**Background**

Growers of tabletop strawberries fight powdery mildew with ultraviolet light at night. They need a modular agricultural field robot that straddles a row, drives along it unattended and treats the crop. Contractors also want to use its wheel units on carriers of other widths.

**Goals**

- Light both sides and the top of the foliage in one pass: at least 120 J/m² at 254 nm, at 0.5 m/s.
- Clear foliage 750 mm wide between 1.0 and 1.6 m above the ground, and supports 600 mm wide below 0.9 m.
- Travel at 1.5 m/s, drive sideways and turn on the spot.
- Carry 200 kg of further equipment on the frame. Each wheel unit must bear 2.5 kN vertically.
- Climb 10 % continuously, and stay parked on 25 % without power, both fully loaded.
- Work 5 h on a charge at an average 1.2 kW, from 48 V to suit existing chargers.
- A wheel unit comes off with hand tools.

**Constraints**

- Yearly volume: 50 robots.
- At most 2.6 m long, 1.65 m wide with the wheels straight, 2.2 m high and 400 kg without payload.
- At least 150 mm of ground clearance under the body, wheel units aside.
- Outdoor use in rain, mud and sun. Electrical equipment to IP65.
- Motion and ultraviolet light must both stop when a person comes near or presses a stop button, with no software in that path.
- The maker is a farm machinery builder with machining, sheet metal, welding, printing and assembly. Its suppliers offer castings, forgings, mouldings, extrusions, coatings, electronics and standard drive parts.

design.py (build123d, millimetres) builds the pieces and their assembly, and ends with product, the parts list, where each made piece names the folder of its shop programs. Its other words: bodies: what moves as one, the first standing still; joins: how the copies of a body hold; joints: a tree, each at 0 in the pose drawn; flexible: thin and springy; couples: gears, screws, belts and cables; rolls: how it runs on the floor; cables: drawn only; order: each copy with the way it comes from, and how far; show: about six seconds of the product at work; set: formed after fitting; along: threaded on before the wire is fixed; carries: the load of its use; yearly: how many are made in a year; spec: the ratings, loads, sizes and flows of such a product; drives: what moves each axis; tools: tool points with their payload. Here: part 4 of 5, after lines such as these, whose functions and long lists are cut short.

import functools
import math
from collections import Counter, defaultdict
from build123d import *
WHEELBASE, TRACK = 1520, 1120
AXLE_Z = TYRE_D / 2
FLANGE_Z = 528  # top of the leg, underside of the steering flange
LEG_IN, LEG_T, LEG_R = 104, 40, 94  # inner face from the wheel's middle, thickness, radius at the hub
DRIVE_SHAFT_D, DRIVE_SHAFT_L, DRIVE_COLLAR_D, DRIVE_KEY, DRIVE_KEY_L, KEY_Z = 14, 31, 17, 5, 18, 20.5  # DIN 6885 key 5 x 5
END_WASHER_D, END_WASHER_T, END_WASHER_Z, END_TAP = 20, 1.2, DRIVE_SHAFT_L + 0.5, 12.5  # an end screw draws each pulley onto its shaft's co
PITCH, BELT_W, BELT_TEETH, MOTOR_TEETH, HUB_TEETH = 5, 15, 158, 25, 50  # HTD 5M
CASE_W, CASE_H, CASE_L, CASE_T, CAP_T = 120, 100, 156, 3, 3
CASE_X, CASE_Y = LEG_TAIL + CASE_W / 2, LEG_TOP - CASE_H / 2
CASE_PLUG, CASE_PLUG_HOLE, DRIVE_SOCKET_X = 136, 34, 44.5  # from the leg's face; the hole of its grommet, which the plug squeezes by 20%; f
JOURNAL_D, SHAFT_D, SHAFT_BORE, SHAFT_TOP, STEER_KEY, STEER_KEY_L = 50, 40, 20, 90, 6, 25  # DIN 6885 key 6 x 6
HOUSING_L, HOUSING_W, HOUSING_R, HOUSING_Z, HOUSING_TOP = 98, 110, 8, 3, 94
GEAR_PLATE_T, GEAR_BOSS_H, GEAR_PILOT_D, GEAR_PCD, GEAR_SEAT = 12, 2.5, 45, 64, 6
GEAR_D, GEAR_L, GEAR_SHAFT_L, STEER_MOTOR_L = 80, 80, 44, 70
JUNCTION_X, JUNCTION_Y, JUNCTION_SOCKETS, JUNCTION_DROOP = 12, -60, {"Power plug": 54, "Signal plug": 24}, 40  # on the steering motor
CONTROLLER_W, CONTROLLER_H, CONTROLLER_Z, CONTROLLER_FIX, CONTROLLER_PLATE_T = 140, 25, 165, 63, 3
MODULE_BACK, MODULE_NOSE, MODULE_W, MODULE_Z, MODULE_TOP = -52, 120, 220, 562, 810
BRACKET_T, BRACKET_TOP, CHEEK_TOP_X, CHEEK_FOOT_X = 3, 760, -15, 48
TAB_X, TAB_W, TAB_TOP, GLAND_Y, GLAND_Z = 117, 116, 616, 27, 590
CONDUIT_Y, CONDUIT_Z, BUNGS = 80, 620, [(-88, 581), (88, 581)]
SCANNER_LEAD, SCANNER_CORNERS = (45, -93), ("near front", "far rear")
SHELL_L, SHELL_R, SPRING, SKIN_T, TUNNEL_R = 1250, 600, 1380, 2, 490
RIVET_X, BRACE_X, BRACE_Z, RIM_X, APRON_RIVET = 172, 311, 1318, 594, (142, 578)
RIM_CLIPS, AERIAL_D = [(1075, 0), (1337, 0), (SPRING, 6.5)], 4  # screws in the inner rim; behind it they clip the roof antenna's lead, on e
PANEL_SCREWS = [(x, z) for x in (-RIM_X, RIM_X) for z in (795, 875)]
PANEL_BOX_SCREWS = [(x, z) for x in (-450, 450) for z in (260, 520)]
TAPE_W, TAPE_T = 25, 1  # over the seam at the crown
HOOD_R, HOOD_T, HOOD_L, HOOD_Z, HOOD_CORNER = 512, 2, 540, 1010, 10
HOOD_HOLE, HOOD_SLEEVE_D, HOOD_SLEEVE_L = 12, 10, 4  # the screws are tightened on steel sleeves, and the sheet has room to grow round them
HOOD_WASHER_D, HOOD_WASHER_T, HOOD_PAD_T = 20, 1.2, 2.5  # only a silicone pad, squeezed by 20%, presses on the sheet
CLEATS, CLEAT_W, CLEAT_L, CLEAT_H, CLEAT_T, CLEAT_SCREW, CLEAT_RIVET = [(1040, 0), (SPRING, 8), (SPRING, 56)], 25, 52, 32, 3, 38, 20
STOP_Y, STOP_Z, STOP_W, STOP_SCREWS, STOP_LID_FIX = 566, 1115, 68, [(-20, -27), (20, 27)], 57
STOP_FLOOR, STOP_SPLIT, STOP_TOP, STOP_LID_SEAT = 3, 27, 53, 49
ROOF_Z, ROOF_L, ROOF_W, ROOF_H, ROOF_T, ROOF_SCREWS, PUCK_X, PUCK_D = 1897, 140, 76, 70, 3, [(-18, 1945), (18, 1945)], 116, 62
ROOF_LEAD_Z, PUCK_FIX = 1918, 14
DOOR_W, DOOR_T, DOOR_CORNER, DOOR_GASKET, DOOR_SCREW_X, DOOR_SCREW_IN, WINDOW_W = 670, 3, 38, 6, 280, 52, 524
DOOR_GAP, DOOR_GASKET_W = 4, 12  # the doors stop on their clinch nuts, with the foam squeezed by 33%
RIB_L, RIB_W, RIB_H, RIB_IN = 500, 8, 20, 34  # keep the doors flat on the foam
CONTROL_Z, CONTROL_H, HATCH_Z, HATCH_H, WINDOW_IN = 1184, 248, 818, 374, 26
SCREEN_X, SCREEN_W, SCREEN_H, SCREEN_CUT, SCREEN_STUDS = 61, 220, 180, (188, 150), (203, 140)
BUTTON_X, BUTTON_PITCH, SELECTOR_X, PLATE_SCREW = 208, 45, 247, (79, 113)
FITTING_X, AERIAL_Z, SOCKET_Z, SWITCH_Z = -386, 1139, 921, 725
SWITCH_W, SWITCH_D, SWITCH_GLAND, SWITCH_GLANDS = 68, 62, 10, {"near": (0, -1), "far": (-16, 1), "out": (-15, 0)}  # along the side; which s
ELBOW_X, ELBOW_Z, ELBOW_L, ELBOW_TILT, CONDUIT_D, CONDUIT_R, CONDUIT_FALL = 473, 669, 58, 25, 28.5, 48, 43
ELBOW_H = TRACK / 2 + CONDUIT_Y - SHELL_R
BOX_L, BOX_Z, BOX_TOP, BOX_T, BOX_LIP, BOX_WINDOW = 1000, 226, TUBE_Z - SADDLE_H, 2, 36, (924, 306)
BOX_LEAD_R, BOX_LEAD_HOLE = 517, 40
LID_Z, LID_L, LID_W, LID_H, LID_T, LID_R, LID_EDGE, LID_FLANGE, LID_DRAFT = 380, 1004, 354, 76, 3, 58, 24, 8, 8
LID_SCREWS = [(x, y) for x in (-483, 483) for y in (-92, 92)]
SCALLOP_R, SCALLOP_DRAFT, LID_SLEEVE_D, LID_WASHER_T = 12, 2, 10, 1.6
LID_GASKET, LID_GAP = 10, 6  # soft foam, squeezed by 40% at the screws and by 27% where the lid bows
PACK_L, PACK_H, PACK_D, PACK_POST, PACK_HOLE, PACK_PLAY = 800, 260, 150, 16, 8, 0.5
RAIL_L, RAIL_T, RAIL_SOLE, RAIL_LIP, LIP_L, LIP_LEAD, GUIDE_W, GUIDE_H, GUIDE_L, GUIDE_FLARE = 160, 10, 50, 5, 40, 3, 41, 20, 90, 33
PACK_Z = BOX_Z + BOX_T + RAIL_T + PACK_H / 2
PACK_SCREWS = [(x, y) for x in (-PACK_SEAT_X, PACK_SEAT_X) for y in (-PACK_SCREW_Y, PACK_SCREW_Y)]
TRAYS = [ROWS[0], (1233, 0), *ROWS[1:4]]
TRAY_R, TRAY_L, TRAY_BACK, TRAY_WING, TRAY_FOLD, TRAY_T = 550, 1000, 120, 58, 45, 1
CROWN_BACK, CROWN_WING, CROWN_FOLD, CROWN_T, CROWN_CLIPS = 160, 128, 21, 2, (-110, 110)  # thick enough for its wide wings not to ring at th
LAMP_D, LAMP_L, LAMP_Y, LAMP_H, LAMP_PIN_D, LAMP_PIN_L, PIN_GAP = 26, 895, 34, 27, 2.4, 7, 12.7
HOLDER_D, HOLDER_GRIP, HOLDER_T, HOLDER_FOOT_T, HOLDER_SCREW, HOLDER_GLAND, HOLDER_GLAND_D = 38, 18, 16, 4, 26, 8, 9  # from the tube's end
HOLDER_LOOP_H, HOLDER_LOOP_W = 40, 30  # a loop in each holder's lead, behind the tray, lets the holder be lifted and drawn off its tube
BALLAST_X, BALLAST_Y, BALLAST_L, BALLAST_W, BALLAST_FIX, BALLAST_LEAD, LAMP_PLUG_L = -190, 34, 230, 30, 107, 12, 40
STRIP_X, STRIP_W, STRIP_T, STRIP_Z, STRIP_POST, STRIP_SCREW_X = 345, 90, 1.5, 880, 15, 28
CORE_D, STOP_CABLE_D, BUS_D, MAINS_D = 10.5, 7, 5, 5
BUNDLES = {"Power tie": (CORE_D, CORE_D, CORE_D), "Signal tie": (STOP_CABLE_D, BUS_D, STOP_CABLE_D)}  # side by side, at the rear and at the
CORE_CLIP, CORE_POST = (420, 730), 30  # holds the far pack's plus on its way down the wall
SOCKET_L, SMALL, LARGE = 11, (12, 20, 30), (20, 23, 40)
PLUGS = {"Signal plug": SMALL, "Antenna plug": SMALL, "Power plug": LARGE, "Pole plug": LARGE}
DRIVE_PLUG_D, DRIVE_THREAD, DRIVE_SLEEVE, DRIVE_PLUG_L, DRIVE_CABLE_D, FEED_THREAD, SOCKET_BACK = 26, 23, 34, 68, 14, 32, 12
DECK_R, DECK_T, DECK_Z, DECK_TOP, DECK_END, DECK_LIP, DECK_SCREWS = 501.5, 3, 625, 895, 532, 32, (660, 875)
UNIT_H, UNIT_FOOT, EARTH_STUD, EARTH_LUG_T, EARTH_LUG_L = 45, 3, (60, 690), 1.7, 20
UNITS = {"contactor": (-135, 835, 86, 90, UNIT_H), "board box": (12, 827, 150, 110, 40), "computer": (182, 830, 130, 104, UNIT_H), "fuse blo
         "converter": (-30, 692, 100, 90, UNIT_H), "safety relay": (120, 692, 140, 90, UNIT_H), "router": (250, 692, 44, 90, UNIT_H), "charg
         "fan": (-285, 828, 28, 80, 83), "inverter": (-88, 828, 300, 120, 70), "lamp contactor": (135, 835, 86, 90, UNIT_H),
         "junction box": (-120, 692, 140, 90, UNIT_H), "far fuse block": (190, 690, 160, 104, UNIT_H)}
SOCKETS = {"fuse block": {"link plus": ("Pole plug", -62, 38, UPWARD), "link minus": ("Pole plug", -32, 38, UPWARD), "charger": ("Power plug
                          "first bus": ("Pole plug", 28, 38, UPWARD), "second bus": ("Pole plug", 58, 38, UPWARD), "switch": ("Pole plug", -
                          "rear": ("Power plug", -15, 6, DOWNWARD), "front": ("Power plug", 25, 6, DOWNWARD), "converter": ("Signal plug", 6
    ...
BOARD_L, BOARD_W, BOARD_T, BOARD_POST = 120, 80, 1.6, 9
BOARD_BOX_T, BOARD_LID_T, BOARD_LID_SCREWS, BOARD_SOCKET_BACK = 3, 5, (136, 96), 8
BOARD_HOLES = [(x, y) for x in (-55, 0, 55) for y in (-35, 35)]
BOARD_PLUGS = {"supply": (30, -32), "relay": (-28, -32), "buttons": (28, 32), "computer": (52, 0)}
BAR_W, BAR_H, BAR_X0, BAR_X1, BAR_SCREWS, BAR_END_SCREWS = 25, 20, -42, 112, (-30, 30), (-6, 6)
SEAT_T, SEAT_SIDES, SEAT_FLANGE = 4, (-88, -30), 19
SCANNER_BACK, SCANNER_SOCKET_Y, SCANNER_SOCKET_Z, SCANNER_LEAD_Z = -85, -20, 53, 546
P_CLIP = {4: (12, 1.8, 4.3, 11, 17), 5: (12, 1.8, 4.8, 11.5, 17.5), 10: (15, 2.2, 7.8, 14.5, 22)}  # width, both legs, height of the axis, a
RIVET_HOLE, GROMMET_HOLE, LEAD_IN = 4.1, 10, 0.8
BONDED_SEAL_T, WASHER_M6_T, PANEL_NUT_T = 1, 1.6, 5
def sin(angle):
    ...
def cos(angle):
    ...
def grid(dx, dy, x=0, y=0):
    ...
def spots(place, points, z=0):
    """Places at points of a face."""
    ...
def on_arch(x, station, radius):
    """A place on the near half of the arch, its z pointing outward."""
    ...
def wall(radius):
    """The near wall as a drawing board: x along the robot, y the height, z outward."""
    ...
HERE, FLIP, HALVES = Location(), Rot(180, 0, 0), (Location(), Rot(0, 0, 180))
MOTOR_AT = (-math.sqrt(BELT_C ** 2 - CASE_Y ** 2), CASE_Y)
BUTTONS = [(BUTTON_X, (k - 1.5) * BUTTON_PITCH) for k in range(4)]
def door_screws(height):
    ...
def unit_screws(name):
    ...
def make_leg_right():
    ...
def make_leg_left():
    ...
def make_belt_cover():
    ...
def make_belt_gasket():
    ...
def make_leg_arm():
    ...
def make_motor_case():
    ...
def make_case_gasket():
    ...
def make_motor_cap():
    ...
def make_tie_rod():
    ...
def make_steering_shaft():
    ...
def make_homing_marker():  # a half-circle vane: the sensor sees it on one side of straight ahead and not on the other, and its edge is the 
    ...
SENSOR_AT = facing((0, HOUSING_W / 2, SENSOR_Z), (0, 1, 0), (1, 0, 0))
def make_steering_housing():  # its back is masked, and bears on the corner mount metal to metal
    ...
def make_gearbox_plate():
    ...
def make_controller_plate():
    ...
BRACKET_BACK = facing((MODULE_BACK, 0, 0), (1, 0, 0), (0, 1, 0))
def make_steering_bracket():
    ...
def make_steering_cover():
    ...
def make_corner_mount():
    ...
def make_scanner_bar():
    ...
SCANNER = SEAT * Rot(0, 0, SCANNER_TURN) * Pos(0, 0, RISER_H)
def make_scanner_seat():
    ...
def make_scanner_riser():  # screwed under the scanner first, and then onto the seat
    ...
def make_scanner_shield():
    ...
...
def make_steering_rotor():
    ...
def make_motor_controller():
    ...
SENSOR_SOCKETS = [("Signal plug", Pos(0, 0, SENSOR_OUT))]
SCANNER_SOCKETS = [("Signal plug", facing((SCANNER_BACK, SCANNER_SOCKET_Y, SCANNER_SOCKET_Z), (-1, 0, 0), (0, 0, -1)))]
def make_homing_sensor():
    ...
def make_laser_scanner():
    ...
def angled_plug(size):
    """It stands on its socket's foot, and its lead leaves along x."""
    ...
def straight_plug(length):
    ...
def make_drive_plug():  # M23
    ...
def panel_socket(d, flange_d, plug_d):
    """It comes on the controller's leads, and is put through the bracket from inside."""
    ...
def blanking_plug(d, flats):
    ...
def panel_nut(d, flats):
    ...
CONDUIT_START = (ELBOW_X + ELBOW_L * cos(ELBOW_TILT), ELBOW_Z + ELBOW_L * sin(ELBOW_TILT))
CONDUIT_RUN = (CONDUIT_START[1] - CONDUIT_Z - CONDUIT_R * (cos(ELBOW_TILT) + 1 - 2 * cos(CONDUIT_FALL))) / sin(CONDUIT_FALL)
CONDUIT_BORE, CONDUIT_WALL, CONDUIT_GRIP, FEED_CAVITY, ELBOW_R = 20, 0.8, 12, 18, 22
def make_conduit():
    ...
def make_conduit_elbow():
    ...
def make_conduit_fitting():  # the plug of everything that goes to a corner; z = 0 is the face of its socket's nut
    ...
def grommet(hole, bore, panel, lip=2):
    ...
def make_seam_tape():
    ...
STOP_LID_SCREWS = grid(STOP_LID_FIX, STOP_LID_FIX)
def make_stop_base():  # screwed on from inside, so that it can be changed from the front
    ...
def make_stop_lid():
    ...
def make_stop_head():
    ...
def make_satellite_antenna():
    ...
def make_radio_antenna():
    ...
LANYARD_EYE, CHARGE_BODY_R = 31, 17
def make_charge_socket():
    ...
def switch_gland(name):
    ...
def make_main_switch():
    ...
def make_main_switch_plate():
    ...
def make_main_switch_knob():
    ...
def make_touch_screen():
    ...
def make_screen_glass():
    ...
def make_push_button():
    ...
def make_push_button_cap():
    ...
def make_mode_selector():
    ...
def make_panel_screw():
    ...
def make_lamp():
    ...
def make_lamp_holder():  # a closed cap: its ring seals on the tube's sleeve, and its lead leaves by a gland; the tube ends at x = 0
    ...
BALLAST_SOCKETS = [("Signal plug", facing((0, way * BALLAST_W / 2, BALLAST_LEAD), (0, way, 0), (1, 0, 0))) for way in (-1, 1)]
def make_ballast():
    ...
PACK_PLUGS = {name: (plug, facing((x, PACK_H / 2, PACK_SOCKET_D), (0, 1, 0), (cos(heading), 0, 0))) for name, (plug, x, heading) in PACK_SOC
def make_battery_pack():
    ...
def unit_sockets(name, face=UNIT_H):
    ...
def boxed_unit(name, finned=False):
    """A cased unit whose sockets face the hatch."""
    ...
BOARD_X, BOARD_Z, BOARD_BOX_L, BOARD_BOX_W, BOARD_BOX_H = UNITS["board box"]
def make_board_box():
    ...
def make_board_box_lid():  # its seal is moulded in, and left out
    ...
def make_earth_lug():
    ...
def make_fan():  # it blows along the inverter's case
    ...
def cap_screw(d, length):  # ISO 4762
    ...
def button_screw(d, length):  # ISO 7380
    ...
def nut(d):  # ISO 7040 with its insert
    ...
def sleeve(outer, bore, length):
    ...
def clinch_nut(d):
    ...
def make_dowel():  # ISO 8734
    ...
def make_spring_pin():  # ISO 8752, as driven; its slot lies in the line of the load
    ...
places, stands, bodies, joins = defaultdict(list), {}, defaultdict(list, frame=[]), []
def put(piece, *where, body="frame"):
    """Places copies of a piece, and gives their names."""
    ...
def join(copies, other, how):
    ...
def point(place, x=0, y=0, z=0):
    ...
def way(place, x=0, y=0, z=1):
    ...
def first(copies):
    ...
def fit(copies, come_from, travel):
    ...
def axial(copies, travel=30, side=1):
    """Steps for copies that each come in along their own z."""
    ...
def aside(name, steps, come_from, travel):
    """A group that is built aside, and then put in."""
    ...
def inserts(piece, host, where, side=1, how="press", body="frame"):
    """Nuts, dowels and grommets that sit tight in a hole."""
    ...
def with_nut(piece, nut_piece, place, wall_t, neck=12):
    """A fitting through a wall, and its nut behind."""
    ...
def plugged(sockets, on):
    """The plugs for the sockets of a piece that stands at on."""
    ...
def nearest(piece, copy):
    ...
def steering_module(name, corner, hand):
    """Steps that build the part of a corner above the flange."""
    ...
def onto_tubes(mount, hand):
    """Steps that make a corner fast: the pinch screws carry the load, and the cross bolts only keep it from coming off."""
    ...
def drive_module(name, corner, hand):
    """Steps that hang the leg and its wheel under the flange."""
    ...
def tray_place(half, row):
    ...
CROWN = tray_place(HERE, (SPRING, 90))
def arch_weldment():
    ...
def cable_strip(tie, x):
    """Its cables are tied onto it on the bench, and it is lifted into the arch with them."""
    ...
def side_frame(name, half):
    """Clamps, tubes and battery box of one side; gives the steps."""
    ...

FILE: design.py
def end_frame(name, half):
    at, outward = half * Pos(SHELL_L / 2 - SKIN_T / 2, 0, 0), way(half, 1, 0, 0)
    face = put("End face", at)
    rims = put("End rim outer", *[half * Pos(RIM_X, 0, 0) * turn for turn in HALVES]) + put("End rim inner", half * Pos(RIM_X, 0, 0))
    join(rims, face, "weld")  # TIG stitches
    steps = first(face) + fit(rims, way(half, -1, 0, 0), 20)
    steps += inserts("Clinch nut M5", rims[-1:], [half * Pos(RIM_X, 0, 0) * turn * wall(TUNNEL_R + SKIN_T) * Pos(0, z) for turn in HALVES for _, z in PANEL_SCREWS[:2]])
    screws, (_, legs, _, to_screw, _) = [half * Pos(RIM_X, 0, 0) * p for p in RIM_SCREWS], P_CLIP[4]
    steps += axial(put("Button screw M5x12", *[p * Pos(0, 0, -SKIN_T) * FLIP for p in screws]), 15)
    steps += axial(put("P-clip 4", *[p * Pos(to_screw, 0) * Rot(0, 0, 180) for p in screws]), 15) + axial(put("Nut M5", *[p * Pos(0, 0, legs) for p in screws]), 15)
    surface = half * Pos(SHELL_L / 2, 0, 0)
    cleats = [surface * p * Rot(0, 0, 90 - 90 * way(p, 1, 0, 0)[0]) for p in CLEAT_PLACES]
    for k, place in enumerate(cleats):
        cleat = put("Hood cleat", place)
        steps += aside(f"{name} cleat {k + 1}", first(cleat) + inserts("Clinch nut M5", cleat, [place * Pos(CLEAT_SCREW, 0, CLEAT_T)]), outward, 20)
    steps += axial(put("Rivet 4x11", *[at * p * Pos(0, 0, CLEAT_T) for p in CLEAT_RIVETS]), 15)
    steps += inserts("Stop grommet", face, [at * stop for stop in STOPS])
    steps += inserts("Clinch nut M4", face, [p * FLIP for stop in STOPS for p in spots(at * stop, STOP_SCREWS, -SKIN_T)])
    steps += inserts("Clinch nut M5", face, [p * FLIP for p in spots(at * END, ROOF_SCREWS, -SKIN_T)])
    for stop in (at * stop for stop in STOPS):
        steps += axial(put("Stop base", stop), 20) + axial(put("Button screw M4x10", *spots(stop, STOP_SCREWS, STOP_FLOOR)), 40)
        steps += axial(put("Stop lid", stop) + put("Stop head", stop), 20) + axial(put("Cap screw M3x30", *spots(stop, STOP_LID_SCREWS, STOP_LID_SEAT)), 40)
    shelf = surface * Pos(0, 0, ROOF_Z)
    steps += fit(put("Roof bracket", shelf), outward, 20) + axial(put("Button screw M5x10", *spots(shelf * ROOF_BACK, ROOF_SCREWS)), 15)
    steps += inserts("Roof grommet", face, [at * END * Pos(0, ROOF_LEAD_Z)])
    steps += axial(put("Satellite antenna", shelf * Pos(PUCK_X, 0, ROOF_T))) + axial(put("Button screw M4x10", *[p * FLIP for p in spots(shelf * Pos(PUCK_X, 0), PUCK_SCREWS)]), 15)
    hood = fit(put("Hood", surface * Pos(HOOD_L / 2, 0, 0)), outward, 70)
    for piece, z in (("Hood sleeve", 0), ("Hood pad", HOOD_T), ("Hood washer", HOOD_SLEEVE_L), ("Hood screw", HOOD_SLEEVE_L + HOOD_WASHER_T)):
        hood += axial(put(piece, *[p * Pos(CLEAT_SCREW, 0, -z) * FLIP for p in cleats]), 15)
    return aside(f"{name} end frame", steps, outward, 150), hood

def side_skin(name, half):
    skin = put(f"Skin {name}", half)
    doors = [(HATCH, HATCH_H), (CONTROLS, CONTROL_H)][:1 + (name == "near")]
    steps = first(skin) + inserts("Clinch nut M6", skin, [p for place, height in doors for p in spots(half * place, door_screws(height))])
    for x, tilt in ((ELBOW_X, ELBOW_TILT), (-ELBOW_X, 180 - ELBOW_TILT)):
        steps += with_nut("Conduit elbow", "Lock nut M25", half * SKIN * Pos(x, ELBOW_Z) * Rot(0, 0, tilt), SKIN_T)
    if name == "near":
        steps += with_nut("Radio antenna", "Lock nut M16", SKIN * Pos(FITTING_X, AERIAL_Z), SKIN_T) + with_nut("Charge socket", "Lock nut M40", SKIN * Pos(FITTING_X, SOCKET_Z), SKIN_T, 42)
        at = SKIN * Pos(FITTING_X, SWITCH_Z)
        switch, knob = put("Main switch", at), put("Main switch knob", at)
        join(knob, switch, "press")
        steps += axial(switch, 30, -1) + axial(put("Main switch plate", at)) + axial(knob)
    steps = aside(f"{name} skin", steps, way(half, 0, -1, 0), 90) + axial(put("Button screw M5x12", *[half * p for p in SKIN_SCREWS]), 15)
    steps += axial(put("Cap screw M8x16", *[half * p for p in PAYLOAD_HOLES]), 20)  # they close the threads until equipment is bolted on
    return steps + axial(put("Rivet 4x9.5", *[half * p for p in THIN_RIVETS]) + put("Rivet 4x11", *[half * p for p in THICK_RIVETS]), 15)


DECK = wall(DECK_R)
ON_DECK = {"near": {"Board box": "board box", "Computer": "computer", "Router": "router", "Charge contactor": "charge contactor", "Contactor": "contactor", "Fuse block": "fuse block",
                    "Converter": "converter", "Safety relay": "safety relay"},
           "far": {"Lamp inverter": "inverter", "Lamp contactor": "lamp contactor", "Far fuse block": "far fuse block", "Junction box": "junction box", "Fan": "fan"}}
BOARD_BOX = DECK * Pos(BOARD_X, BOARD_Z)


def equipment(name, half):
    at, inward = half * DECK, way(half, 0, 1, 0)
    deck = put("Equipment plate", at)
    screws = [p for unit in ON_DECK[name].values() for p in unit_screws(unit)]
    steps = first(deck) + inserts("Clinch nut M4", deck, [p * FLIP for p in spots(at, screws, -DECK_T)])
    units = [put(piece, at * Pos(*UNITS[unit][:2]))[0] for piece, unit in ON_DECK[name].items()]
    steps += axial(units) + axial(put("Button screw M4x10", *spots(at, screws, UNIT_FOOT)), 80)
    if name == "near":
        steps += axial(put("Start-up board", BOARD_BOX * Pos(0, 0, BOARD_POST)), 50) + axial(put("Cap screw M3x6", *spots(BOARD_BOX, BOARD_HOLES, BOARD_POST + BOARD_T)), 50)
        steps += axial(put("Board box lid", BOARD_BOX * Pos(0, 0, BOARD_BOX_H))) + axial(put("Button screw M4x12", *spots(BOARD_BOX, grid(*BOARD_LID_SCREWS), BOARD_BOX_H + BOARD_LID_T)))
    else:
        stud = at * Pos(*EARTH_STUD)
        steps += axial(put("Button screw M5x12", stud * Pos(0, 0, -DECK_T) * FLIP)) + axial(put("Earth lug", stud)) + axial(put("Nut M5", stud * Pos(0, 0, EARTH_LUG_T)))
        post = at * CORE_CLIP_SCREW
        steps += inserts("Clinch nut M6", deck, [post * Pos(0, 0, -DECK_T) * FLIP]) + axial(put("Spacer 6x30", post)) + axial(put("P-clip 10", at * Pos(*CORE_CLIP, CORE_POST)))
        steps += axial(put("Cap screw M6x40", post * Pos(0, 0, CORE_POST + P_CLIP[10][1])), 45)
    order = fit(put("Spacer 6x30", *spots(at, DECK_LOW)) + put("Spacer 6x55", *spots(at, DECK_HIGH)), inward, 120) + aside(f"{name} equipment", steps, inward, 110)
    order += axial(put("Cap screw M6x45", *[p * FLIP for p in spots(at, DECK_LOW, -DECK_T)]) + put("Cap screw M6x80", *[p * FLIP for p in spots(at, DECK_HIGH, -DECK_T)]), 85)
    for unit in ON_DECK[name].values():
        x, z = UNITS[unit][:2]
        plugs = [put(plug, at * Pos(x, z) * place)[0] for plug, place in unit_sockets(unit).values()]
        past_sill = [way(at, z=SOCKET_L + 1), way(at, -x / 5, 15, 0), way(at, z=80)]  # all go in through the hatch, the lower row's over its sill and the outermost past its edge
        order += [{"put": plugs, "path": past_sill}] if z < (DECK_Z + DECK_TOP) / 2 or unit == "charge contactor" else axial(plugs, SOCKET_L + 1)
    return order


BALLAST = Pos(BALLAST_X, BALLAST_Y) * FLIP


def lamp_fixture(name, at, last):
    """A tray with its ballast, and its two tubes, which go in at the end with their holders pushed on; the chain of ballasts ends at the last."""
    tray = put("Lamp tray", at)
    steps = first(tray) + inserts("Clinch nut M4", tray, [p * FLIP for p in spots(at, HOLDER_SCREWS)])
    steps += axial(put("Ballast", at * BALLAST)) + axial(put("Rivet 4x8", *spots(at, BALLAST_RIVETS, TRAY_T)), 15)
    steps += plugged([(plug, place) for plug, (_, place) in zip(("Socket cap" if last else "Lamp plug", "Lamp plug"), BALLAST_SOCKETS)], at * BALLAST)
    lamps = []
    for k, y in enumerate((-LAMP_Y, LAMP_Y), 1):
        lamp, ends = put("Lamp", at * Pos(0, y, TRAY_T + LAMP_H) * Rot(0, 90, 0)), [at * Pos(0, y, TRAY_T) * turn * Pos(LAMP_L / 2, 0) for turn in HALVES]
        capped = first(lamp)
        for end in ends:
            holder = put("Lamp holder", end)
            join(holder, lamp, "press")
            capped += fit(holder, way(end, 1, 0, 0), HOLDER_GRIP + LAMP_PIN_L + 5)
        lamps += aside(f"{name} tube {k}", capped, way(at), 130)
    lamps += axial(put("Button screw M4x10", *spots(at, HOLDER_SCREWS, TRAY_T + HOLDER_FOOT_T)), 130)
    return aside(name, steps, way(at), 160) + axial(put("Button screw M5x12", *spots(at, TRAY_SCREWS, TRAY_T)), 120), lamps


def crown_reflector():
    """It goes in before the trays, with the lead between the two top ballasts clipped to its back."""
    crown, clips, (_, legs, _, to_screw, _) = put("Crown reflector", CROWN), [CROWN * p for p in CROWN_CLIP_PLACES], P_CLIP[5]
    steps = first(crown) + inserts("Clinch nut M5", crown, [CROWN * p for p in CROWN_NUTS])
    steps += axial(put("P-clip 5", *clips), 15) + axial(put("Button screw M5x8", *[p * Pos(to_screw, 0, legs) for p in clips]), 15)
    return aside("crown", steps, way(CROWN), 160) + axial(put("Button screw M5x12", *spots(CROWN, TRAY_SCREWS, CROWN_T)), 60)


def lining(half):
    steps = fit(put("Inner panel", half), way(half, 0, 1, 0), 70)
    return steps + axial(put("Button screw M5x8", *[p * FLIP for p in spots(half * PANEL, PANEL_SCREWS + PANEL_BOX_SCREWS)]), 15)


def gasket(piece, place, skin, travel=30):
    """Self-adhesive foam, drawn at its free thickness."""
    foam = put(piece, place)
    join(foam, skin, "glue")
    return axial(foam, travel)


def ribbed_door(piece, place, height):
    at = place * Pos(0, 0, DOOR_GAP)
    leaf, ribs = put(piece, at), put("Door rib", *spots(at, [(0, RIB_IN - height / 2), (0, height / 2 - RIB_IN)]))
    join(ribs, leaf, "weld")  # TIG stitches
    return first(leaf) + axial(ribs, 20, -1)


def closures(name, half):
    """What goes on the side wall last: conduits, pack, lid, hatch and control plate."""
    skin = [f"Skin {name}-1"]
    conduits = put("Conduit", *[half * wall(SHELL_R + ELBOW_H) * turn * Pos(*CONDUIT_START) for turn in (HERE, Rot(0, 180, 0))])
    for conduit in conduits:
        join(nearest("Conduit elbow", conduit) + nearest("Conduit fitting", conduit), [conduit], "press")  # claws in the fittings catch its ribs
    steps = [{"put": conduits, "in_place": "threaded"}]  # threaded over the cables, bent, and pushed into both fittings
    pack, lid, hatch = half * PACK * Pos(0, 0, PACK_POST), half * LID, half * HATCH
    steps += [{"put": put("Battery pack", pack), "path": [[0, 0, RAIL_LIP + 0.5], way(pack, z=RAIL_L + 10)]}]
    steps += axial(put("Washer M6", *spots(pack, PACK_SCREWS, 4)), 160) + axial(put("Cap screw M6x16", *spots(pack, PACK_SCREWS, 4 + WASHER_M6_T)), 160) + plugged(PACK_PLUGS.values(), pack)
    steps += gasket("Lid gasket", lid * Pos(0, 0, -1.5), skin, 70) + axial(put("Battery lid", lid * Pos(0, 0, LID_GAP)), 70)
    for piece, z in (("Spacer 6x9", 0), ("Lid washer", LID_GAP + LID_T), ("Button screw M6x20", LID_GAP + LID_T + LID_WASHER_T)):
        steps += axial(put(piece, *spots(lid, LID_SCREWS, z)), 95)
    steps += gasket("Hatch gasket", hatch, skin) + aside(f"{name} hatch", ribbed_door("Service hatch", hatch, HATCH_H), way(hatch), 50)
    steps += axial(put("Panel screw", *spots(hatch, door_screws(HATCH_H), DOOR_GAP + DOOR_T)))
    if name == "near":
        front = CONTROLS * Pos(0, 0, DOOR_GAP + DOOR_T)
        panel = ribbed_door("Control plate", CONTROLS, CONTROL_H) + axial(put("Touch screen", front * Pos(SCREEN_X, 0)) + put("Screen glass", front * Pos(SCREEN_X, 0)), 40)
        panel += axial(put("Nut M4", *[p * FLIP for p in spots(front, grid(*SCREEN_STUDS, SCREEN_X), -DOOR_T)]), 35)
        for at in spots(front, BUTTONS):
            panel += axial(put("Push button", at) + put("Push button cap", at), 45) + axial(put("Lock nut M22", at * Pos(0, 0, -DOOR_T) * FLIP), 40)
        panel += with_nut("Mode selector", "Lock nut M16", front * Pos(SELECTOR_X, 0), DOOR_T, 42) + axial(put("Button screw M4x6", front * Pos(*PLATE_SCREW)))
        steps += gasket("Control gasket", CONTROLS, skin) + aside("control plate", panel, way(CONTROLS), 50) + axial(put("Panel screw", *spots(front, door_screws(CONTROL_H))))
    return steps


SIDES, ENDS = dict(zip(("near", "far"), HALVES)), dict(zip(("front", "rear"), HALVES))
CORNERS = {f"{side} {end}": (Pos(sx * WHEELBASE / 2, sy * TRACK / 2) * ENDS[end], sx * sy) for side, sy in (("near", -1), ("far", 1)) for end, sx in (("front", 1), ("rear", -1))}

order, hoods, lamp_steps = arch_weldment(), [], []
for tie_name, strip_x in zip(BUNDLES, (-STRIP_X, STRIP_X)):
    order += cable_strip(tie_name, strip_x)
order += crown_reflector()
for side_name, side in SIDES.items():
    order += side_frame(side_name, side)
for end_name, end in ENDS.items():
    frame_steps, hood_steps = end_frame(end_name, end)
    order, hoods = order + frame_steps, hoods + hood_steps
for side_name, side in SIDES.items():
    order += side_skin(side_name, side) + equipment(side_name, side) + lining(side)
    for number, station in enumerate(TRAYS, 1):
        tray_steps, tube_steps = lamp_fixture(f"{side_name} fixture {number}", tray_place(side, station), (side_name, number) == ("near", 1))
        order, lamp_steps = order + tray_steps, lamp_steps + tube_steps
tape = put("Seam tape", HERE)
join([f"Skin {side_name}-1" for side_name in SIDES], tape, "glue")
order += axial(tape)
for corner_name, (corner_at, corner_hand) in CORNERS.items():
    module, corner_mount = steering_module(corner_name, corner_at, corner_hand)
    order += aside(f"{corner_name} corner", module + drive_module(corner_name, corner_at, corner_hand), way(corner_at, 1, 0, 0), 250) + onto_tubes(corner_mount, corner_hand)
    order += axial(put("Conduit fitting", corner_at * BRACKET_BACK * Pos(corner_hand * CONDUIT_Y, CONDUIT_Z, -PANEL_NUT_T) * FLIP), SOCKET_L + 1)
for side_name, side in SIDES.items():
    order += closures(side_name, side)
order += hoods + lamp_steps


# ======== Harness

cables = []  # the thin leads behind the trays and in the end frames are sheathed in FEP, which bears the lamps' light
WALL_LANE_R, DEEP_R = 569.5, DECK_R + 6.5  # up the wall, between trays and stringers; along the equipment plates, between the rows of units
BLACK, RED_CORE, SUPPLY, SAFETY, BUS, DATA, PLAIN, MAINS = "black rubber", "red rubber", "red plastic", "yellow plastic", "violet plastic", "blue plastic", "grey plastic", "white plastic"


def tail(plug, place):
    """Where the lead leaves an angled plug, x along it."""
    _, level, reach = PLUGS[plug]
    return place * Pos(reach, 0, level)


def port(unit, socket):
    """Where the lead leaves a plug on an equipment plate: x, height, and distance from the robot's middle."""
    return tuple(point(Pos(*UNITS[unit][:2], DECK_R) * tail(*unit_sockets(unit)[socket])))


def lead(unit, socket, level, side=0, lane=None):
    """Corners from a plug straight up or down to a height; with a side, on that way into the lane."""
    x, z, r = port(unit, socket)
    return [(x, z, r), (x, level, r), *([(x + side * max(abs(lane - r), 30), level, lane)] if side else [])]


def run(place, corners, radius, body="frame"):
    """Points and directions along straights through corners, with round bends between."""
    points = [Vector(point(place, *c)) for c in corners]
    ways = [(b - a).normalized() for a, b in zip(points, points[1:])]
    through = [(points[0], ways[0])]
    for corner, before, after in zip(points[1:], ways, ways[1:]):
        reach = max(radius * math.tan(math.radians(before.get_angle(after)) / 2), 2.5)
        through += [(corner - before * reach, before), (corner + after * reach, after)]
    through += [(points[-1], ways[-1])]
    through = [t for t, last in zip(through, [None] + through) if not last or (t[0] - last[0]).length > 0.5]
    return [[body, [round(v, 2) for v in p], [round(v, 4) for v in w]] for p, w in through]


def back(through):
    return [[body, p, [-v for v in w]] for body, p, w in through[::-1]]


def bay(half, d, *corners):
    """A run inside a side wall; corners are (x, height, distance from the middle)."""
    return run(half * wall(0), corners, 3.1 * d)


def over(x, radius, angles=range(0, 181, 15)):
    """From the near side over the arch."""
    return [["frame", point(p), way(p, 0, 1, 0)] for p in (on_arch(x, (SPRING, a), radius) for a in angles)]


def cable(d, through, finish=BLACK):
    cables.append({"d": d, "finish": finish, "through": through})


def wire(half, d, a, b, level, finish, lane=None):
    """A lead between two sockets of one wall, which runs across at a height."""
    side = math.copysign(1, port(*b)[0] - port(*a)[0]) if lane else 0
    cable(d, bay(half, d, *lead(*a, level, side, lane), *lead(*b, level, -side, lane)[::-1]), finish)


def crossing(d, x, near, far, finish=BLACK):
    """A cable from the near wall to the far one, which lies on a strip's liner at x."""
    r = STRIP_R + TAPE_T + d / 2
    up = lambda half, corners, lane: bay(half, d, *corners, (lane, STRIP_Z - 20, r), (lane, 1100, r))
    cable(d, up(HALVES[0], near, x) + over(x, r) + back(up(HALVES[1], far, -x)), finish)


def through_conduit(corner, hand, across, out):
    """From inside the wall through elbow and conduit into the corner's plug; across and out are the cable's place in the bore."""
    sx, sy = way(corner, 1, 0, 0)[0], math.copysign(1, corner.position.Y)
    frames = [SKIN * Pos(ELBOW_X, ELBOW_Z, -12) * Rot(0, 0, ELBOW_TILT)]
    about_y = lambda r, a: Pos(r, 0, 0) * Rot(0, a, 0) * Pos(-r, 0, 0)
    about_x = lambda r, a: Pos(0, -r, 0) * Rot(a, 0, 0) * Pos(0, r, 0)
    for move in (Pos(0, 0, 12 + ELBOW_H - ELBOW_R - 2), about_y(ELBOW_R + 2, 90), Pos(0, 0, ELBOW_L - ELBOW_R - 2), about_x(CONDUIT_R, ELBOW_TILT + CONDUIT_FALL), Pos(0, 0, CONDUIT_RUN),
                 about_x(-CONDUIT_R, -CONDUIT_FALL), Pos(0, 0, FEED_CAVITY)):
        frames.append(frames[-1] * move)
    mirrored = lambda v: [sx * v[0], -sy * v[1], v[2]]
    return [["frame", mirrored(point(f, -out, across)), mirrored(way(f))] for f in frames]


def corner_harness(name, corner, hand):
    leg, (wall_name, end), sx = f"{name} leg", name.split(), -hand
    half, front = SIDES[wall_name], HOUSING_L / 2 + CONTROLLER_PLATE_T + 13
    side, foot = CONTROLLER_W / 2 - 14, FLANGE_Z + CONTROLLER_Z - CONTROLLER_W / 2
    fuses, stops, bus = ("fuse block", "safety relay", "computer") if wall_name == "near" else ("far fuse block", "junction box", "junction box")

    def feed(d, across, out, source, r, ending, finish):
        """From a unit to the corner's plug, and from its socket on."""
        x, z = ELBOW_X - across * sin(ELBOW_TILT) - out * cos(ELBOW_TILT), ELBOW_Z + across * cos(ELBOW_TILT) - out * sin(ELBOW_TILT)
        y, level = hand * (CONDUIT_Y + out), CONDUIT_Z + across
        cable(d, bay(half, d, *source, (sx * 405, *source[-1][1:]), (sx * 435, z, r), (sx * x, z, r), (sx * x, z, 586))[:-1] + through_conduit(corner, hand, across, out), finish)
        cable(d, run(corner, [(MODULE_BACK + BRACKET_T + SOCKET_BACK, y, level), *ending(y, level)], 3.1 * d), finish)

    to_controller = lambda x, z: lambda y, level: [(x, y, level), (x, y + hand * 8, z), (front, y + hand * 8, z), (front, hand * side, z)]
    for out, z, finish in ((3.4, 660, RED_CORE), (-3.4, 667, BLACK)):
        feed(6.5, -4.5, out, [(x, level, r + out) for x, level, r in lead(fuses, end, 626)], 559.5 + out, to_controller(-14, z), finish)
    feed(5, 3, -5.5, lead(bus, f"{end} bus", *((767, sx, 526) if wall_name == "near" else (636, sx, 582))), 526, to_controller(-21, 675), BUS)
    feed(4, 7, 0, lead(stops, end, 634, sx, 537), 537, to_controller(-24, 682), SAFETY)
    if name in SCANNER_CORNERS:
        (x, y), plug = SCANNER_LEAD, point(SCANNER * tail(*SCANNER_SOCKETS[0]))
        under = [(x, y, SCANNER_LEAD_Z), (BAR_X1 + 3 * SEAT_T, y, SCANNER_LEAD_Z), (*plug[:2], SCANNER_LEAD_Z), plug]
        feed(4, 3, 5.5, lead(stops, "scanner", 638, sx, 549), 531, lambda inside, level: [(-28, inside, level), (0, y, level), (x, y, level), *under], DATA)

    on_gearbox = Pos(0, 0, FLANGE_Z + HOUSING_TOP + GEAR_PLATE_T + GEAR_L)
    for d, socket, finish in zip((7, 5), MOTOR_SOCKETS, (BLACK, PLAIN)):
        x, y, z = point(on_gearbox * tail(*socket))
        level = z - (front - x) * math.tan(math.radians(JUNCTION_DROOP))
        cable(d, run(corner, [(x, y, z), (front, y, level), (front, -side, level)], 3.1 * d), finish)
    x, y, z = point(Pos(0, 0, FLANGE_Z) * SENSOR_AT * tail(*SENSOR_SOCKETS[0]))
    cable(3.5, run(corner, [(x, y, z), (front, y, z), (front, y, 645), (front, side, 645)], 11), PLAIN)

    y = -hand * GLAND_Y
    for d, aside_by, finish in ((9, -3.2, BLACK), (6, 4.7, PLAIN)):
        cable(d, run(corner, [(front - 2, y + aside_by, foot), (front - 2, y + aside_by, GLAND_Z), (TAB_X - BRACKET_T - SOCKET_BACK, y + aside_by, GLAND_Z)], 3.1 * d), finish)
    tab, case = (TAB_X + PANEL_NUT_T, y, GLAND_Z), (MOTOR_AT[0] + DRIVE_SOCKET_X, hand * (LEG_IN - CASE_PLUG), AXLE_Z + CASE_Y)
    in_plug = lambda at, body: run(corner * Pos(at), [(DRIVE_SLEEVE, 0, 0), (DRIVE_PLUG_L, 0, 0)], 0, body)
    loop = [["frame", point(corner, 298, -hand * 110, 512), way(corner, 0, -0.7 * hand, -1)], [leg, point(corner, 170, -hand * 195, 402), way(corner, -1, 0, 0)]]  # 650 free; a half turn takes 590 at most
    cable(DRIVE_CABLE_D, in_plug(tab, "frame") + loop + back(in_plug(case, leg)))


def lamp_harness():
    """Each ballast feeds its four holders; plugged leads run from ballast to ballast."""
    trays = [tray_place(HALVES[1], row) for row in TRAYS] + [tray_place(HERE, row) for row in TRAYS[::-1]]
    for at in trays:
        for x, y in HOLDER_GLANDS:
            s = math.copysign(1, x)
            end, lane = BALLAST_X + s * (BALLAST_L / 2 - 18), BALLAST_Y + y / 4
            loop = [(x, y, -HOLDER_LOOP_H), (x - s * HOLDER_LOOP_W, y, -HOLDER_LOOP_H), (x - s * HOLDER_LOOP_W, y, -4)]
            cable(2.5, run(at, [(x, y, -3), *loop, (end + s * 70, y, -4), (end + s * 25, lane, -5), (end, lane, -5)], 7.75), MAINS)
    leaving = lambda at, upper: [["frame", point(p, z=LAMP_PLUG_L), way(p)] for p in [at * BALLAST * BALLAST_SOCKETS[upper][1]]]
    cable(MAINS_D, bay(HALVES[1], MAINS_D, *lead("inverter", "out", 900))[:1] + back(leaving(trays[0], False)), MAINS)
    down = lambda x, angle: [["frame", point(p), way(p, 0, -1, 0)] for p in [on_arch(x, (SPRING, angle), TRAY_R + BALLAST_LEAD)]]
    crown = down(-BALLAST_X, 100) + run(CROWN, [(x + math.copysign(10, x), 0, -P_CLIP[5][2]) for x in CROWN_CLIPS[::-1]], 0) + down(BALLAST_X, 80)
    for k, (a, b) in enumerate(zip(trays, trays[1:])):
        cable(MAINS_D, leaving(a, k < 5) + crown * (k == 4) + back(leaving(b, k >= 4)), MAINS)


def from_pack(socket, x, r, top):
    """Corners from a plug on a pack, in through the window and up through the box's grommet."""
    plug, place = PACK_PLUGS[socket]
    start, level, outside = point(Pos(0, PACK_Z, TUNNEL_R + PACK_POST) * tail(plug, place))
    inward = [(start - 18, level, outside), (start - 18, level, 580), (70, 538, 550), (x, 538, r)] if socket == "data" else [(x, level, outside), (x, level, r)]
    return [(start, level, outside), *inward, (x, top, r)]


def at_switch(name):
    return tuple(point(Pos(FITTING_X, SWITCH_Z, SHELL_R) * switch_gland(name), z=SWITCH_GLAND))


def power_harness():
    """Single cores of 25 mm2 from the packs and between the walls, and of 50 mm2 where both packs' current flows; the other cables have both poles in them."""
    (near, far), pack_d, main_d, low = HALVES, CORE_D, 14, 592
    plus, minus = from_pack("plus", -5.5, 509, low), from_pack("minus", 5.5, 520, low)
    (x, z, r), top, out = at_switch("near"), at_switch("far"), at_switch("out")
    cable(pack_d, bay(near, pack_d, *plus, (x, low, 509), (x, 652, r), (x, z, r)), RED_CORE)
    (clip_x, clip_z), clip_r = CORE_CLIP, DECK_R + CORE_POST + P_CLIP[10][2]
    clipped = [(clip_x, low, 509), (clip_x, 630, 547), (clip_x, 670, 547), (clip_x, clip_z - 20, clip_r), (clip_x, clip_z + 30, clip_r)]
    crossing(pack_d, -STRIP_X - pack_d, [top, (top[0], 790, r)], [*plus, *clipped], RED_CORE)
    for half, fuses, side in ((near, "fuse block", -1), (far, "far fuse block", 1)):
        end = port(fuses, "pack")
        cable(pack_d, bay(half, pack_d, *minus, (side * 352, low, 520), (side * 352, *end[1:]), end))
    end = port("fuse block", "switch")
    cable(main_d, bay(near, main_d, out, (out[0] + 12, *out[1:]), (end[0] - 12, *end[1:]), end), RED_CORE)
    for half, d, a, b in ((near, main_d, ("fuse block", "first bus"), ("contactor", "in")), (near, main_d, ("fuse block", "second bus"), ("contactor", "out")), (far, 8, ("far fuse block", "lamps"), ("lamp contactor", "in"))):
        cable(d, bay(half, d, port(*a), port(*b)), RED_CORE)
    for socket, level, lane, finish in (("link plus", 802, STRIP_X, RED_CORE), ("link minus", 815, STRIP_X - pack_d, BLACK)):
        crossing(pack_d, -lane, [*lead("fuse block", socket, level), (-lane, level, r)], [*lead("far fuse block", socket, level), (lane, level, r)], finish)
    end, (x, z, r) = port("charge contactor", "in"), port("charge contactor", "out")
    cable(10, bay(near, 10, *lead("fuse block", "charger", end[1]), end))
    cable(10, bay(near, 10, (x, z, r), (x - 8, z, r), (x - 38, z, 581), (FITTING_X, z, 581), (FITTING_X, SOCKET_Z - CHARGE_BODY_R, 581)))
    wire(near, 6, ("fuse block", "converter"), ("converter", "in"), 633, RED_CORE)
    wire(near, 5, ("converter", "relay"), ("safety relay", "supply"), 636, SUPPLY)
    wire(near, 4, ("converter", "computer"), ("computer", "supply"), 780, SUPPLY, 595)
    wire(near, 4, ("converter", "board"), ("board box", "supply"), 771, SUPPLY)
    wire(far, 8, ("lamp contactor", "out"), ("inverter", "in"), 784, RED_CORE)
    (x, z, r), (fan_x, _, fan_l, _, _), (_, inverter_z, _, inverter_w, _) = port("inverter", "fan"), UNITS["fan"], UNITS["inverter"]
    cable(3, bay(far, 3, (x, z, r), (fan_x + fan_l / 2, z, r)), SUPPLY)
    cable(3, bay(far, 3, (EARTH_STUD[0] - 15, inverter_z - inverter_w / 2, 520), (EARTH_STUD[0] - 15, 745, 520), (EARTH_STUD[0], 725, DECK_R + 2.4), (EARTH_STUD[0], EARTH_STUD[1] + EARTH_LUG_L - 4.25, DECK_R + 2.4)), "#9acd32 plastic")

def signal_harness():
    (near, far), inside = HALVES, SHELL_R + DOOR_GAP + DOOR_T - 27
    pack = from_pack("data", -4, 528.5, 595)
    cable(5, bay(near, 5, *pack, (35, 634, 545), (35, 764, 545), *lead("computer", "pack", 764, -1, 545)[::-1]), BUS)
    cable(5, bay(far, 5, *pack, (-25, 636, 558), *lead("junction box", "pack", 636, 1, 558)[::-1]), BUS)
    for socket, side, r in (("inputs", 1, 588), ("outputs", -1, 577)):
        x = STRIP_X + side * (STOP_CABLE_D + BUS_D) / 2
        crossing(STOP_CABLE_D, x, [*lead("safety relay", f"far {socket}", 764, 1, r), (x, 764, r)], [*lead("junction box", socket, 764, -1, r), (-x, 764, r)], SAFETY)
    crossing(BUS_D, STRIP_X, [*lead("computer", "far", 778, 1, 589), (STRIP_X, 778, 589)], [*lead("junction box", "computer", 758, -1, 553), (-STRIP_X, 758, 553)], BUS)
    into_socket = lambda z, r: (FITTING_X + math.sqrt(CHARGE_BODY_R ** 2 - (z - SOCKET_Z) ** 2), z, r)
    cable(5, bay(near, 5, *lead("safety relay", "charger", 636, -1, 591), (-315, 636, 591), (-315, 890, 591), (-315, SOCKET_Z - 6, 585), into_socket(SOCKET_Z - 6, 585)), SAFETY)
    cable(4, bay(near, 4, *lead("charge contactor", "coil", SOCKET_Z + 2, -1, 582), into_socket(SOCKET_Z + 2, 582)), SUPPLY)
    cable(5, bay(near, 5, port("computer", "router"), port("router", "computer")), DATA)
    wire(near, 4, ("safety relay", "router"), ("router", "relay"), 639, DATA)
    wire(near, 4, ("safety relay", "contactor"), ("contactor", "coil"), 763, SAFETY, 580)
    wire(far, 4, ("junction box", "contactor"), ("lamp contactor", "coil"), 758, SAFETY, 553)
    wire(near, 4, ("safety relay", "board"), ("board box", "relay"), 786, PLAIN, 580)
    wire(near, 4, ("board box", "computer"), ("computer", "board"), 780, BUS, 588)
    for socket, (x, y) in BOARD_PLUGS.items():  # the lid's tails, each with a header of another size
        _, from_x, from_y, _ = SOCKETS["board box"][socket]
        top = BOARD_BOX_H - BOARD_SOCKET_BACK
        cable(3, run(BOARD_BOX, [(from_x, from_y, top), (from_x, from_y, top - 9.5), (x, y, top - 9.5), (x, y, BOARD_POST + BOARD_T)], 9.3), PLAIN)

    (reset_x, reset_z), trunk = BUTTONS[0], (275, CONTROL_Z - 105, inside)
    for x, z in [*BUTTONS[1:], (SELECTOR_X, 0)]:
        cable(3, bay(near, 3, (x + (8 if x == SELECTOR_X else 11), CONTROL_Z + z, inside), (trunk[0], CONTROL_Z + z, inside), trunk), PLAIN)
    cable(4, bay(near, 4, trunk, (275, 1040, WALL_LANE_R), (275, 960, WALL_LANE_R), (275, 915, 580), *lead("board box", "buttons", 915, 1, 580)[::-1]), PLAIN)
    down = [(283, CONTROL_Z + reset_z, inside - 5), (283, 1040, WALL_LANE_R), (283, 960, WALL_LANE_R), (283, 771, 594)]
    cable(3, bay(near, 3, (reset_x + 11, CONTROL_Z + reset_z, inside - 5), *down, *lead("safety relay", "reset", 771, 1, 594)[::-1]), SAFETY)
    cable(6, bay(near, 6, (SCREEN_X, CONTROL_Z - SCREEN_CUT[1] / 2, 581), (SCREEN_X, 1060, WALL_LANE_R), *lead("computer", "screen", 950)[::-1]))
    aerial = [(FITTING_X, AERIAL_Z, SHELL_R - 12), (FITTING_X, AERIAL_Z, WALL_LANE_R), (FITTING_X, 990, WALL_LANE_R), (FITTING_X, 955, 588)]
    cable(4, bay(near, 4, *aerial, *lead("router", "antenna", 955, -1, 588)[::-1]))
    for end, sx in zip(ENDS, (1, -1)):
        for half, unit, side in ((near, "safety relay", sx), (far, "junction box", -sx)):
            stop = [(side * (SHELL_L / 2 + STOP_SPLIT), STOP_Z, STOP_Y), (side * 585, STOP_Z, STOP_Y), (side * 585, 1000, 520), (side * 585, 758, DEEP_R)]
            cable(5, bay(half, 5, *stop, *lead(unit, f"{end} stop", 758, side, DEEP_R)[::-1]), SAFETY)
        x, r = sx * (RIM_X + P_CLIP[4][3]), TUNNEL_R + SKIN_T + P_CLIP[4][2]
        roof = run(HERE, [(sx * (SHELL_L / 2 + PUCK_X - PUCK_D / 2), 0, ROOF_LEAD_Z), (x, 0, ROOF_LEAD_Z), (x, -30, ROOF_LEAD_Z - 1)], 13)[:-1]
        down = bay(near, AERIAL_D, (x, 1300, r), (x, 850, r), (x, 790, 516), (x, 750, 516), *lead("computer", f"{end} antenna", 768, sx, 516)[::-1])
        cable(AERIAL_D, roof + back(over(x, r, range(0, 61, 15))) + down[1:])
    cap = SKIN * Pos(FITTING_X, SOCKET_Z)  # the lanyard of the charging socket's cap
    cable(1.5, [["frame", point(cap, *p), way(cap, *w)] for p, w in (((0, -6, 30), (0, -1, 0)), ((-28, -62, 30), (0, -1, 0)), ((-18, -78, 24), (1, 0, 0)), ((0, -LANYARD_EYE - 4, 2), (0, 1, 0)))], "stainless steel")


for corner_name, (corner_at, corner_hand) in CORNERS.items():
    corner_harness(corner_name, corner_at, corner_hand)
power_harness()
signal_harness()
lamp_harness()


def copies(piece, shape):
    return [place * shape for place in places[piece]]


if __name__ == "__main__":
    assembly = Compound(children=[
        *copies("Leg right", make_leg_right()),  # Leg right
        *copies("Leg left", make_leg_left()),  # Leg left
        *copies("Leg arm", make_leg_arm()),  # Leg arm
        *copies("Belt cover", make_belt_cover()),  # Belt cover
        *copies("Belt gasket", make_belt_gasket()),  # Belt gasket
        *copies("Motor case", make_motor_case()),  # Motor case
        *copies("Case gasket", make_case_gasket()),  # Case gasket
        *copies("Motor cap", make_motor_cap()),  # Motor cap
        *copies("Tie rod", make_tie_rod()),  # Tie rod
        *copies("Steering shaft", make_steering_shaft()),  # Steering shaft
        *copies("Homing marker", make_homing_marker()),  # Homing marker
        *copies("Steering housing", make_steering_housing()),  # Steering housing
        *copies("Gearbox plate", make_gearbox_plate()),  # Gearbox plate
        *copies("Controller plate", make_controller_plate()),  # Controller plate
        *copies("Steering bracket", make_steering_bracket()),  # Steering bracket
        *copies("Steering cover", make_steering_cover()),  # Steering cover
        *copies("Corner mount", make_corner_mount()),  # Corner mount
        *copies("Scanner bar", make_scanner_bar()),  # Scanner bar
        *copies("Scanner seat", make_scanner_seat()),  # Scanner seat
        *copies("Scanner riser", make_scanner_riser()),  # Scanner riser
        *copies("Scanner shield", make_scanner_shield()),  # Scanner shield
        *copies("Side tube", make_side_tube()),  # Side tube
        *copies("Stub tube", make_stub_tube()),  # Stub tube
        *copies("Frame clamp outer", make_frame_clamp_outer()),  # Frame clamp outer
        *copies("Frame clamp inner", make_frame_clamp_inner()),  # Frame clamp inner
        *copies("Tube saddle", make_tube_saddle()),  # Tube saddle
        *copies("Hoop", make_hoop()),  # Hoop
        *copies("Hoop web", make_hoop_web()),  # Hoop web
        *copies("Stringer", make_stringer()),  # Stringer
        *copies("Skin near", make_skin_near()),  # Skin near
        *copies("Skin far", make_skin_far()),  # Skin far
        *copies("End face", make_end_face()),  # End face
        *copies("End rim outer", make_end_rim_outer()),  # End rim outer
        *copies("End rim inner", make_end_rim_inner()),  # End rim inner
        *copies("Inner panel", make_inner_panel()),  # Inner panel
        *copies("Hood cleat", make_hood_cleat()),  # Hood cleat
        *copies("Service hatch", make_service_hatch()),  # Service hatch
        *copies("Control plate", make_control_plate()),  # Control plate
        *copies("Battery box", make_battery_box()),  # Battery box
        *copies("Door rib", make_door_rib()),  # Door rib
        *copies("Hood", make_hood()),  # Hood
        *copies("Roof bracket", make_roof_bracket()),  # Roof bracket
        *copies("Battery lid", make_battery_lid()),  # Battery lid
        *copies("Hatch gasket", make_hatch_gasket()),  # Hatch gasket
        *copies("Control gasket", make_control_gasket()),  # Control gasket
        *copies("Lid gasket", make_lid_gasket()),  # Lid gasket
        *copies("Pack rail right", make_pack_rail_right()),  # Pack rail right
        *copies("Pack rail left", make_pack_rail_left()),  # Pack rail left
        *copies("Lamp tray", make_lamp_tray()),  # Lamp tray
        *copies("Crown reflector", make_crown_reflector()),  # Crown reflector
        *copies("Equipment plate", make_equipment_plate()),  # Equipment plate
        *copies("Start-up board", make_start_up_board()),  # Start-up board
        *copies("Pack seat", make_pack_seat()),  # Pack seat
        *copies("Tray seat", make_tray_seat()),  # Tray seat
        *copies("Cable strip", make_cable_strip()),  # Cable strip
        *copies("Tyre", make_tyre()),  # Tyre
        *copies("Rim", make_rim()),  # Rim
        *copies("Hub gearbox", make_hub_gearbox()),  # Hub gearbox
        *copies("Hub gearbox input", make_hub_gearbox_input()),  # Hub gearbox input
        *copies("Hub gearbox output", make_hub_gearbox_output()),  # Hub gearbox output
        *copies("Drive motor", make_drive_motor()),  # Drive motor
        *copies("Drive rotor", make_drive_rotor()),  # Drive rotor
        *copies("Drive brake", make_drive_brake()),  # Drive brake
        *copies("Drive encoder", make_drive_encoder()),  # Drive encoder
        *copies("Motor pulley", pulley(MOTOR_TEETH, True)),  # Motor pulley
        *copies("Hub pulley", pulley(HUB_TEETH, False)),  # Hub pulley
        *copies("End washer", sleeve(END_WASHER_D, 5.3, END_WASHER_T)),  # End washer
        *copies("Belt", make_belt()),  # Belt
        *copies("Hub O-ring", make_hub_o_ring()),  # Hub O-ring
        *copies("Bonded seal", sleeve(14, 8.7, BONDED_SEAL_T)),  # Bonded seal
        *copies("Key 5x5x18", key(DRIVE_KEY, DRIVE_KEY_L)),  # Key 5x5x18
        *copies("Key 6x6x25", key(STEER_KEY, STEER_KEY_L)),  # Key 6x6x25
        *copies("Bearing cup", make_bearing_cup()),  # Bearing cup
        *copies("Bearing cone", make_bearing_cone()),  # Bearing cone
        *copies("Shaft seal", make_shaft_seal()),  # Shaft seal
        *copies("Lock washer", make_lock_washer()),  # Lock washer
        *copies("Lock nut", make_lock_nut()),  # Lock nut
        *copies("Steering gearbox", make_steering_gearbox()),  # Steering gearbox
        *copies("Steering gearbox output", make_steering_gearbox_output()),  # Steering gearbox output
        *copies("Steering motor", make_steering_motor()),  # Steering motor
        *copies("Steering rotor", make_steering_rotor()),  # Steering rotor
        *copies("Steering encoder", make_encoder()),  # Steering encoder
        *copies("Motor controller", make_motor_controller()),  # Motor controller
        *copies("Homing sensor", make_homing_sensor()),  # Homing sensor
        *copies("Laser scanner", make_laser_scanner()),  # Laser scanner
        *copies("Drive plug", make_drive_plug()),  # Drive plug
        *copies("Drive socket", panel_socket(25, 30, DRIVE_THREAD)),  # Drive socket
        *copies("Feed socket", panel_socket(FEED_THREAD, 38, FEED_THREAD)),  # Feed socket
        *copies("Signal plug", angled_plug(SMALL)),  # Signal plug
        *copies("Antenna plug", angled_plug(SMALL)),  # Antenna plug
        *copies("Power plug", angled_plug(LARGE)),  # Power plug
        *copies("Pole plug", angled_plug(LARGE)),  # Pole plug
        *copies("Lamp plug", straight_plug(LAMP_PLUG_L)),  # Lamp plug
        *copies("Socket cap", straight_plug(14)),  # Socket cap
        *copies("Breather plug", blanking_plug(25, 27)),  # Breather plug
        *copies("Blanking plug", blanking_plug(FEED_THREAD, 36)),  # Blanking plug
        *copies("Lock nut M16", panel_nut(16, 19)),  # Lock nut M16
        *copies("Lock nut M22", panel_nut(22, 26)),  # Lock nut M22
        *copies("Lock nut M25", panel_nut(25, 32)),  # Lock nut M25
        *copies("Lock nut M32", panel_nut(FEED_THREAD, 38)),  # Lock nut M32
        *copies("Lock nut M40", panel_nut(40, 48)),  # Lock nut M40
        *copies("Conduit", make_conduit()),  # Conduit
        *copies("Conduit elbow", make_conduit_elbow()),  # Conduit elbow
        *copies("Conduit fitting", make_conduit_fitting()),  # Conduit fitting
        *copies("Grommet", grommet(BOX_LEAD_HOLE, 32, BOX_T)),  # Grommet
        *copies("Case grommet", grommet(CASE_PLUG_HOLE, DRIVE_PLUG_D - 2, CASE_T)),  # Case grommet
        *copies("Lead grommet", grommet(GROMMET_HOLE, 4, BRACKET_T)),  # Lead grommet
        *copies("Blind grommet", grommet(GROMMET_HOLE, 0, BRACKET_T)),  # Blind grommet
        *copies("Stop grommet", grommet(GROMMET_HOLE, 5, SKIN_T)),  # Stop grommet
        *copies("Roof grommet", grommet(GROMMET_HOLE, 4, SKIN_T, 6)),  # Roof grommet
        *copies("Stop base", make_stop_base()),  # Stop base
        *copies("Stop lid", make_stop_lid()),  # Stop lid
        *copies("Stop head", make_stop_head()),  # Stop head
        *copies("Satellite antenna", make_satellite_antenna()),  # Satellite antenna
        *copies("Radio antenna", make_radio_antenna()),  # Radio antenna
        *copies("Charge socket", make_charge_socket()),  # Charge socket
        *copies("Main switch", make_main_switch()),  # Main switch
        *copies("Main switch plate", make_main_switch_plate()),  # Main switch plate
        *copies("Main switch knob", make_main_switch_knob()),  # Main switch knob
        *copies("Touch screen", make_touch_screen()),  # Touch screen
        *copies("Screen glass", make_screen_glass()),  # Screen glass
        *copies("Push button", make_push_button()),  # Push button
        *copies("Push button cap", make_push_button_cap()),  # Push button cap
        *copies("Mode selector", make_mode_selector()),  # Mode selector
        *copies("Panel screw", make_panel_screw()),  # Panel screw
        *copies("Lamp", make_lamp()),  # Lamp
        *copies("Lamp holder", make_lamp_holder()),  # Lamp holder
        *copies("Ballast", make_ballast()),  # Ballast
        *copies("Battery pack", make_battery_pack()),  # Battery pack
        *copies("Computer", boxed_unit("computer")),  # Computer
        *copies("Router", boxed_unit("router")),  # Router
        *copies("Contactor", boxed_unit("contactor")),  # Contactor
        *copies("Fuse block", boxed_unit("fuse block")),  # Fuse block
        *copies("Lamp contactor", boxed_unit("lamp contactor")),  # Lamp contactor
        *copies("Charge contactor", boxed_unit("charge contactor")),  # Charge contactor
        *copies("Far fuse block", boxed_unit("far fuse block")),  # Far fuse block
        *copies("Converter", boxed_unit("converter")),  # Converter
        *copies("Safety relay", boxed_unit("safety relay")),  # Safety relay
        *copies("Lamp inverter", boxed_unit("inverter", True)),  # Lamp inverter
        *copies("Junction box", boxed_unit("junction box")),  # Junction box
        *copies("Board box", make_board_box()),  # Board box
        *copies("Board box lid", make_board_box_lid()),  # Board box lid
        *copies("Earth lug", make_earth_lug()),  # Earth lug
        *copies("Fan", make_fan()),  # Fan
        *copies("Cap screw M3x6", cap_screw(3, 6)),  # Cap screw M3x6
        *copies("Cap screw M3x30", cap_screw(3, 30)),  # Cap screw M3x30
        *copies("Cap screw M5x16", cap_screw(5, 16)),  # Cap screw M5x16
        *copies("Cap screw M6x16", cap_screw(6, 16)),  # Cap screw M6x16
        *copies("Cap screw M6x25", cap_screw(6, 25)),  # Cap screw M6x25
        *copies("Cap screw M6x40", cap_screw(6, 40)),  # Cap screw M6x40
        *copies("Cap screw M6x45", cap_screw(6, 45)),  # Cap screw M6x45
        *copies("Cap screw M6x70", cap_screw(6, 70)),  # Cap screw M6x70
        *copies("Cap screw M6x80", cap_screw(6, 80)),  # Cap screw M6x80
        *copies("Cap screw M8x16", cap_screw(8, 16)),  # Cap screw M8x16
        *copies("Cap screw M8x20", cap_screw(8, 20)),  # Cap screw M8x20
        *copies("Cap screw M8x25", cap_screw(8, 25)),  # Cap screw M8x25
        *copies("Cap screw M8x30", cap_screw(8, 30)),  # Cap screw M8x30
        *copies("Cap screw M8x35", cap_screw(8, 35)),  # Cap screw M8x35
        *copies("Cap screw M8x40", cap_screw(8, 40)),  # Cap screw M8x40
        *copies("Cap screw M8x45", cap_screw(8, 45)),  # Cap screw M8x45
        *copies("Cap screw M8x70", cap_screw(8, 70)),  # Cap screw M8x70
        *copies("Button screw M4x6", button_screw(4, 6)),  # Button screw M4x6
        *copies("Button screw M4x10", button_screw(4, 10)),  # Button screw M4x10
        *copies("Button screw M4x12", button_screw(4, 12)),  # Button screw M4x12
        *copies("Button screw M4x30", button_screw(4, 30)),  # Button screw M4x30
        *copies("Button screw M5x8", button_screw(5, 8)),  # Button screw M5x8
        *copies("Button screw M5x10", button_screw(5, 10)),  # Button screw M5x10
        *copies("Button screw M5x12", button_screw(5, 12)),  # Button screw M5x12
        *copies("Button screw M5x16", button_screw(5, 16)),  # Button screw M5x16
        *copies("Button screw M6x20", button_screw(6, 20)),  # Button screw M6x20
        *copies("Nut M4", nut(4)),  # Nut M4
        *copies("Nut M5", nut(5)),  # Nut M5
        *copies("Nut M6", nut(6)),  # Nut M6
        *copies("Nut M8", nut(8)),  # Nut M8
        *copies("Wheel nut", nut(12)),  # Wheel nut
        *copies("Washer M5", sleeve(10, 5.3, 1)),  # Washer M5
        *copies("Washer M6", sleeve(12, 6.4, WASHER_M6_T)),  # Washer M6
        *copies("Clinch nut M4", clinch_nut(4)),  # Clinch nut M4
        *copies("Clinch nut M5", clinch_nut(5)),  # Clinch nut M5
        *copies("Clinch nut M6", clinch_nut(6)),  # Clinch nut M6
        *copies("Dowel", make_dowel()),  # Dowel
        *copies("Spring pin", make_spring_pin()),  # Spring pin
        *copies("Seam tape", make_seam_tape()),  # Seam tape
        *copies("Spacer 6x9", sleeve(LID_SLEEVE_D, 6.4, LID_GAP + LID_T)),  # Spacer 6x9
        *copies("Lid washer", sleeve(18, 6.4, LID_WASHER_T)),  # Lid washer
        *copies("Hood sleeve", sleeve(HOOD_SLEEVE_D, 5.3, HOOD_SLEEVE_L)),  # Hood sleeve
        *copies("Hood pad", sleeve(HOOD_WASHER_D, HOOD_SLEEVE_D, HOOD_PAD_T)),  # Hood pad
        *copies("Hood washer", sleeve(HOOD_WASHER_D, 5.3, HOOD_WASHER_T)),  # Hood washer
        *copies("Hood screw", button_screw(5, 12)),  # Hood screw
        *copies("Spacer 4x15", sleeve(8, 4.3, STRIP_POST)),  # Spacer 4x15
        *copies("Spacer 6x30", sleeve(12, 6.4, 30)),  # Spacer 6x30
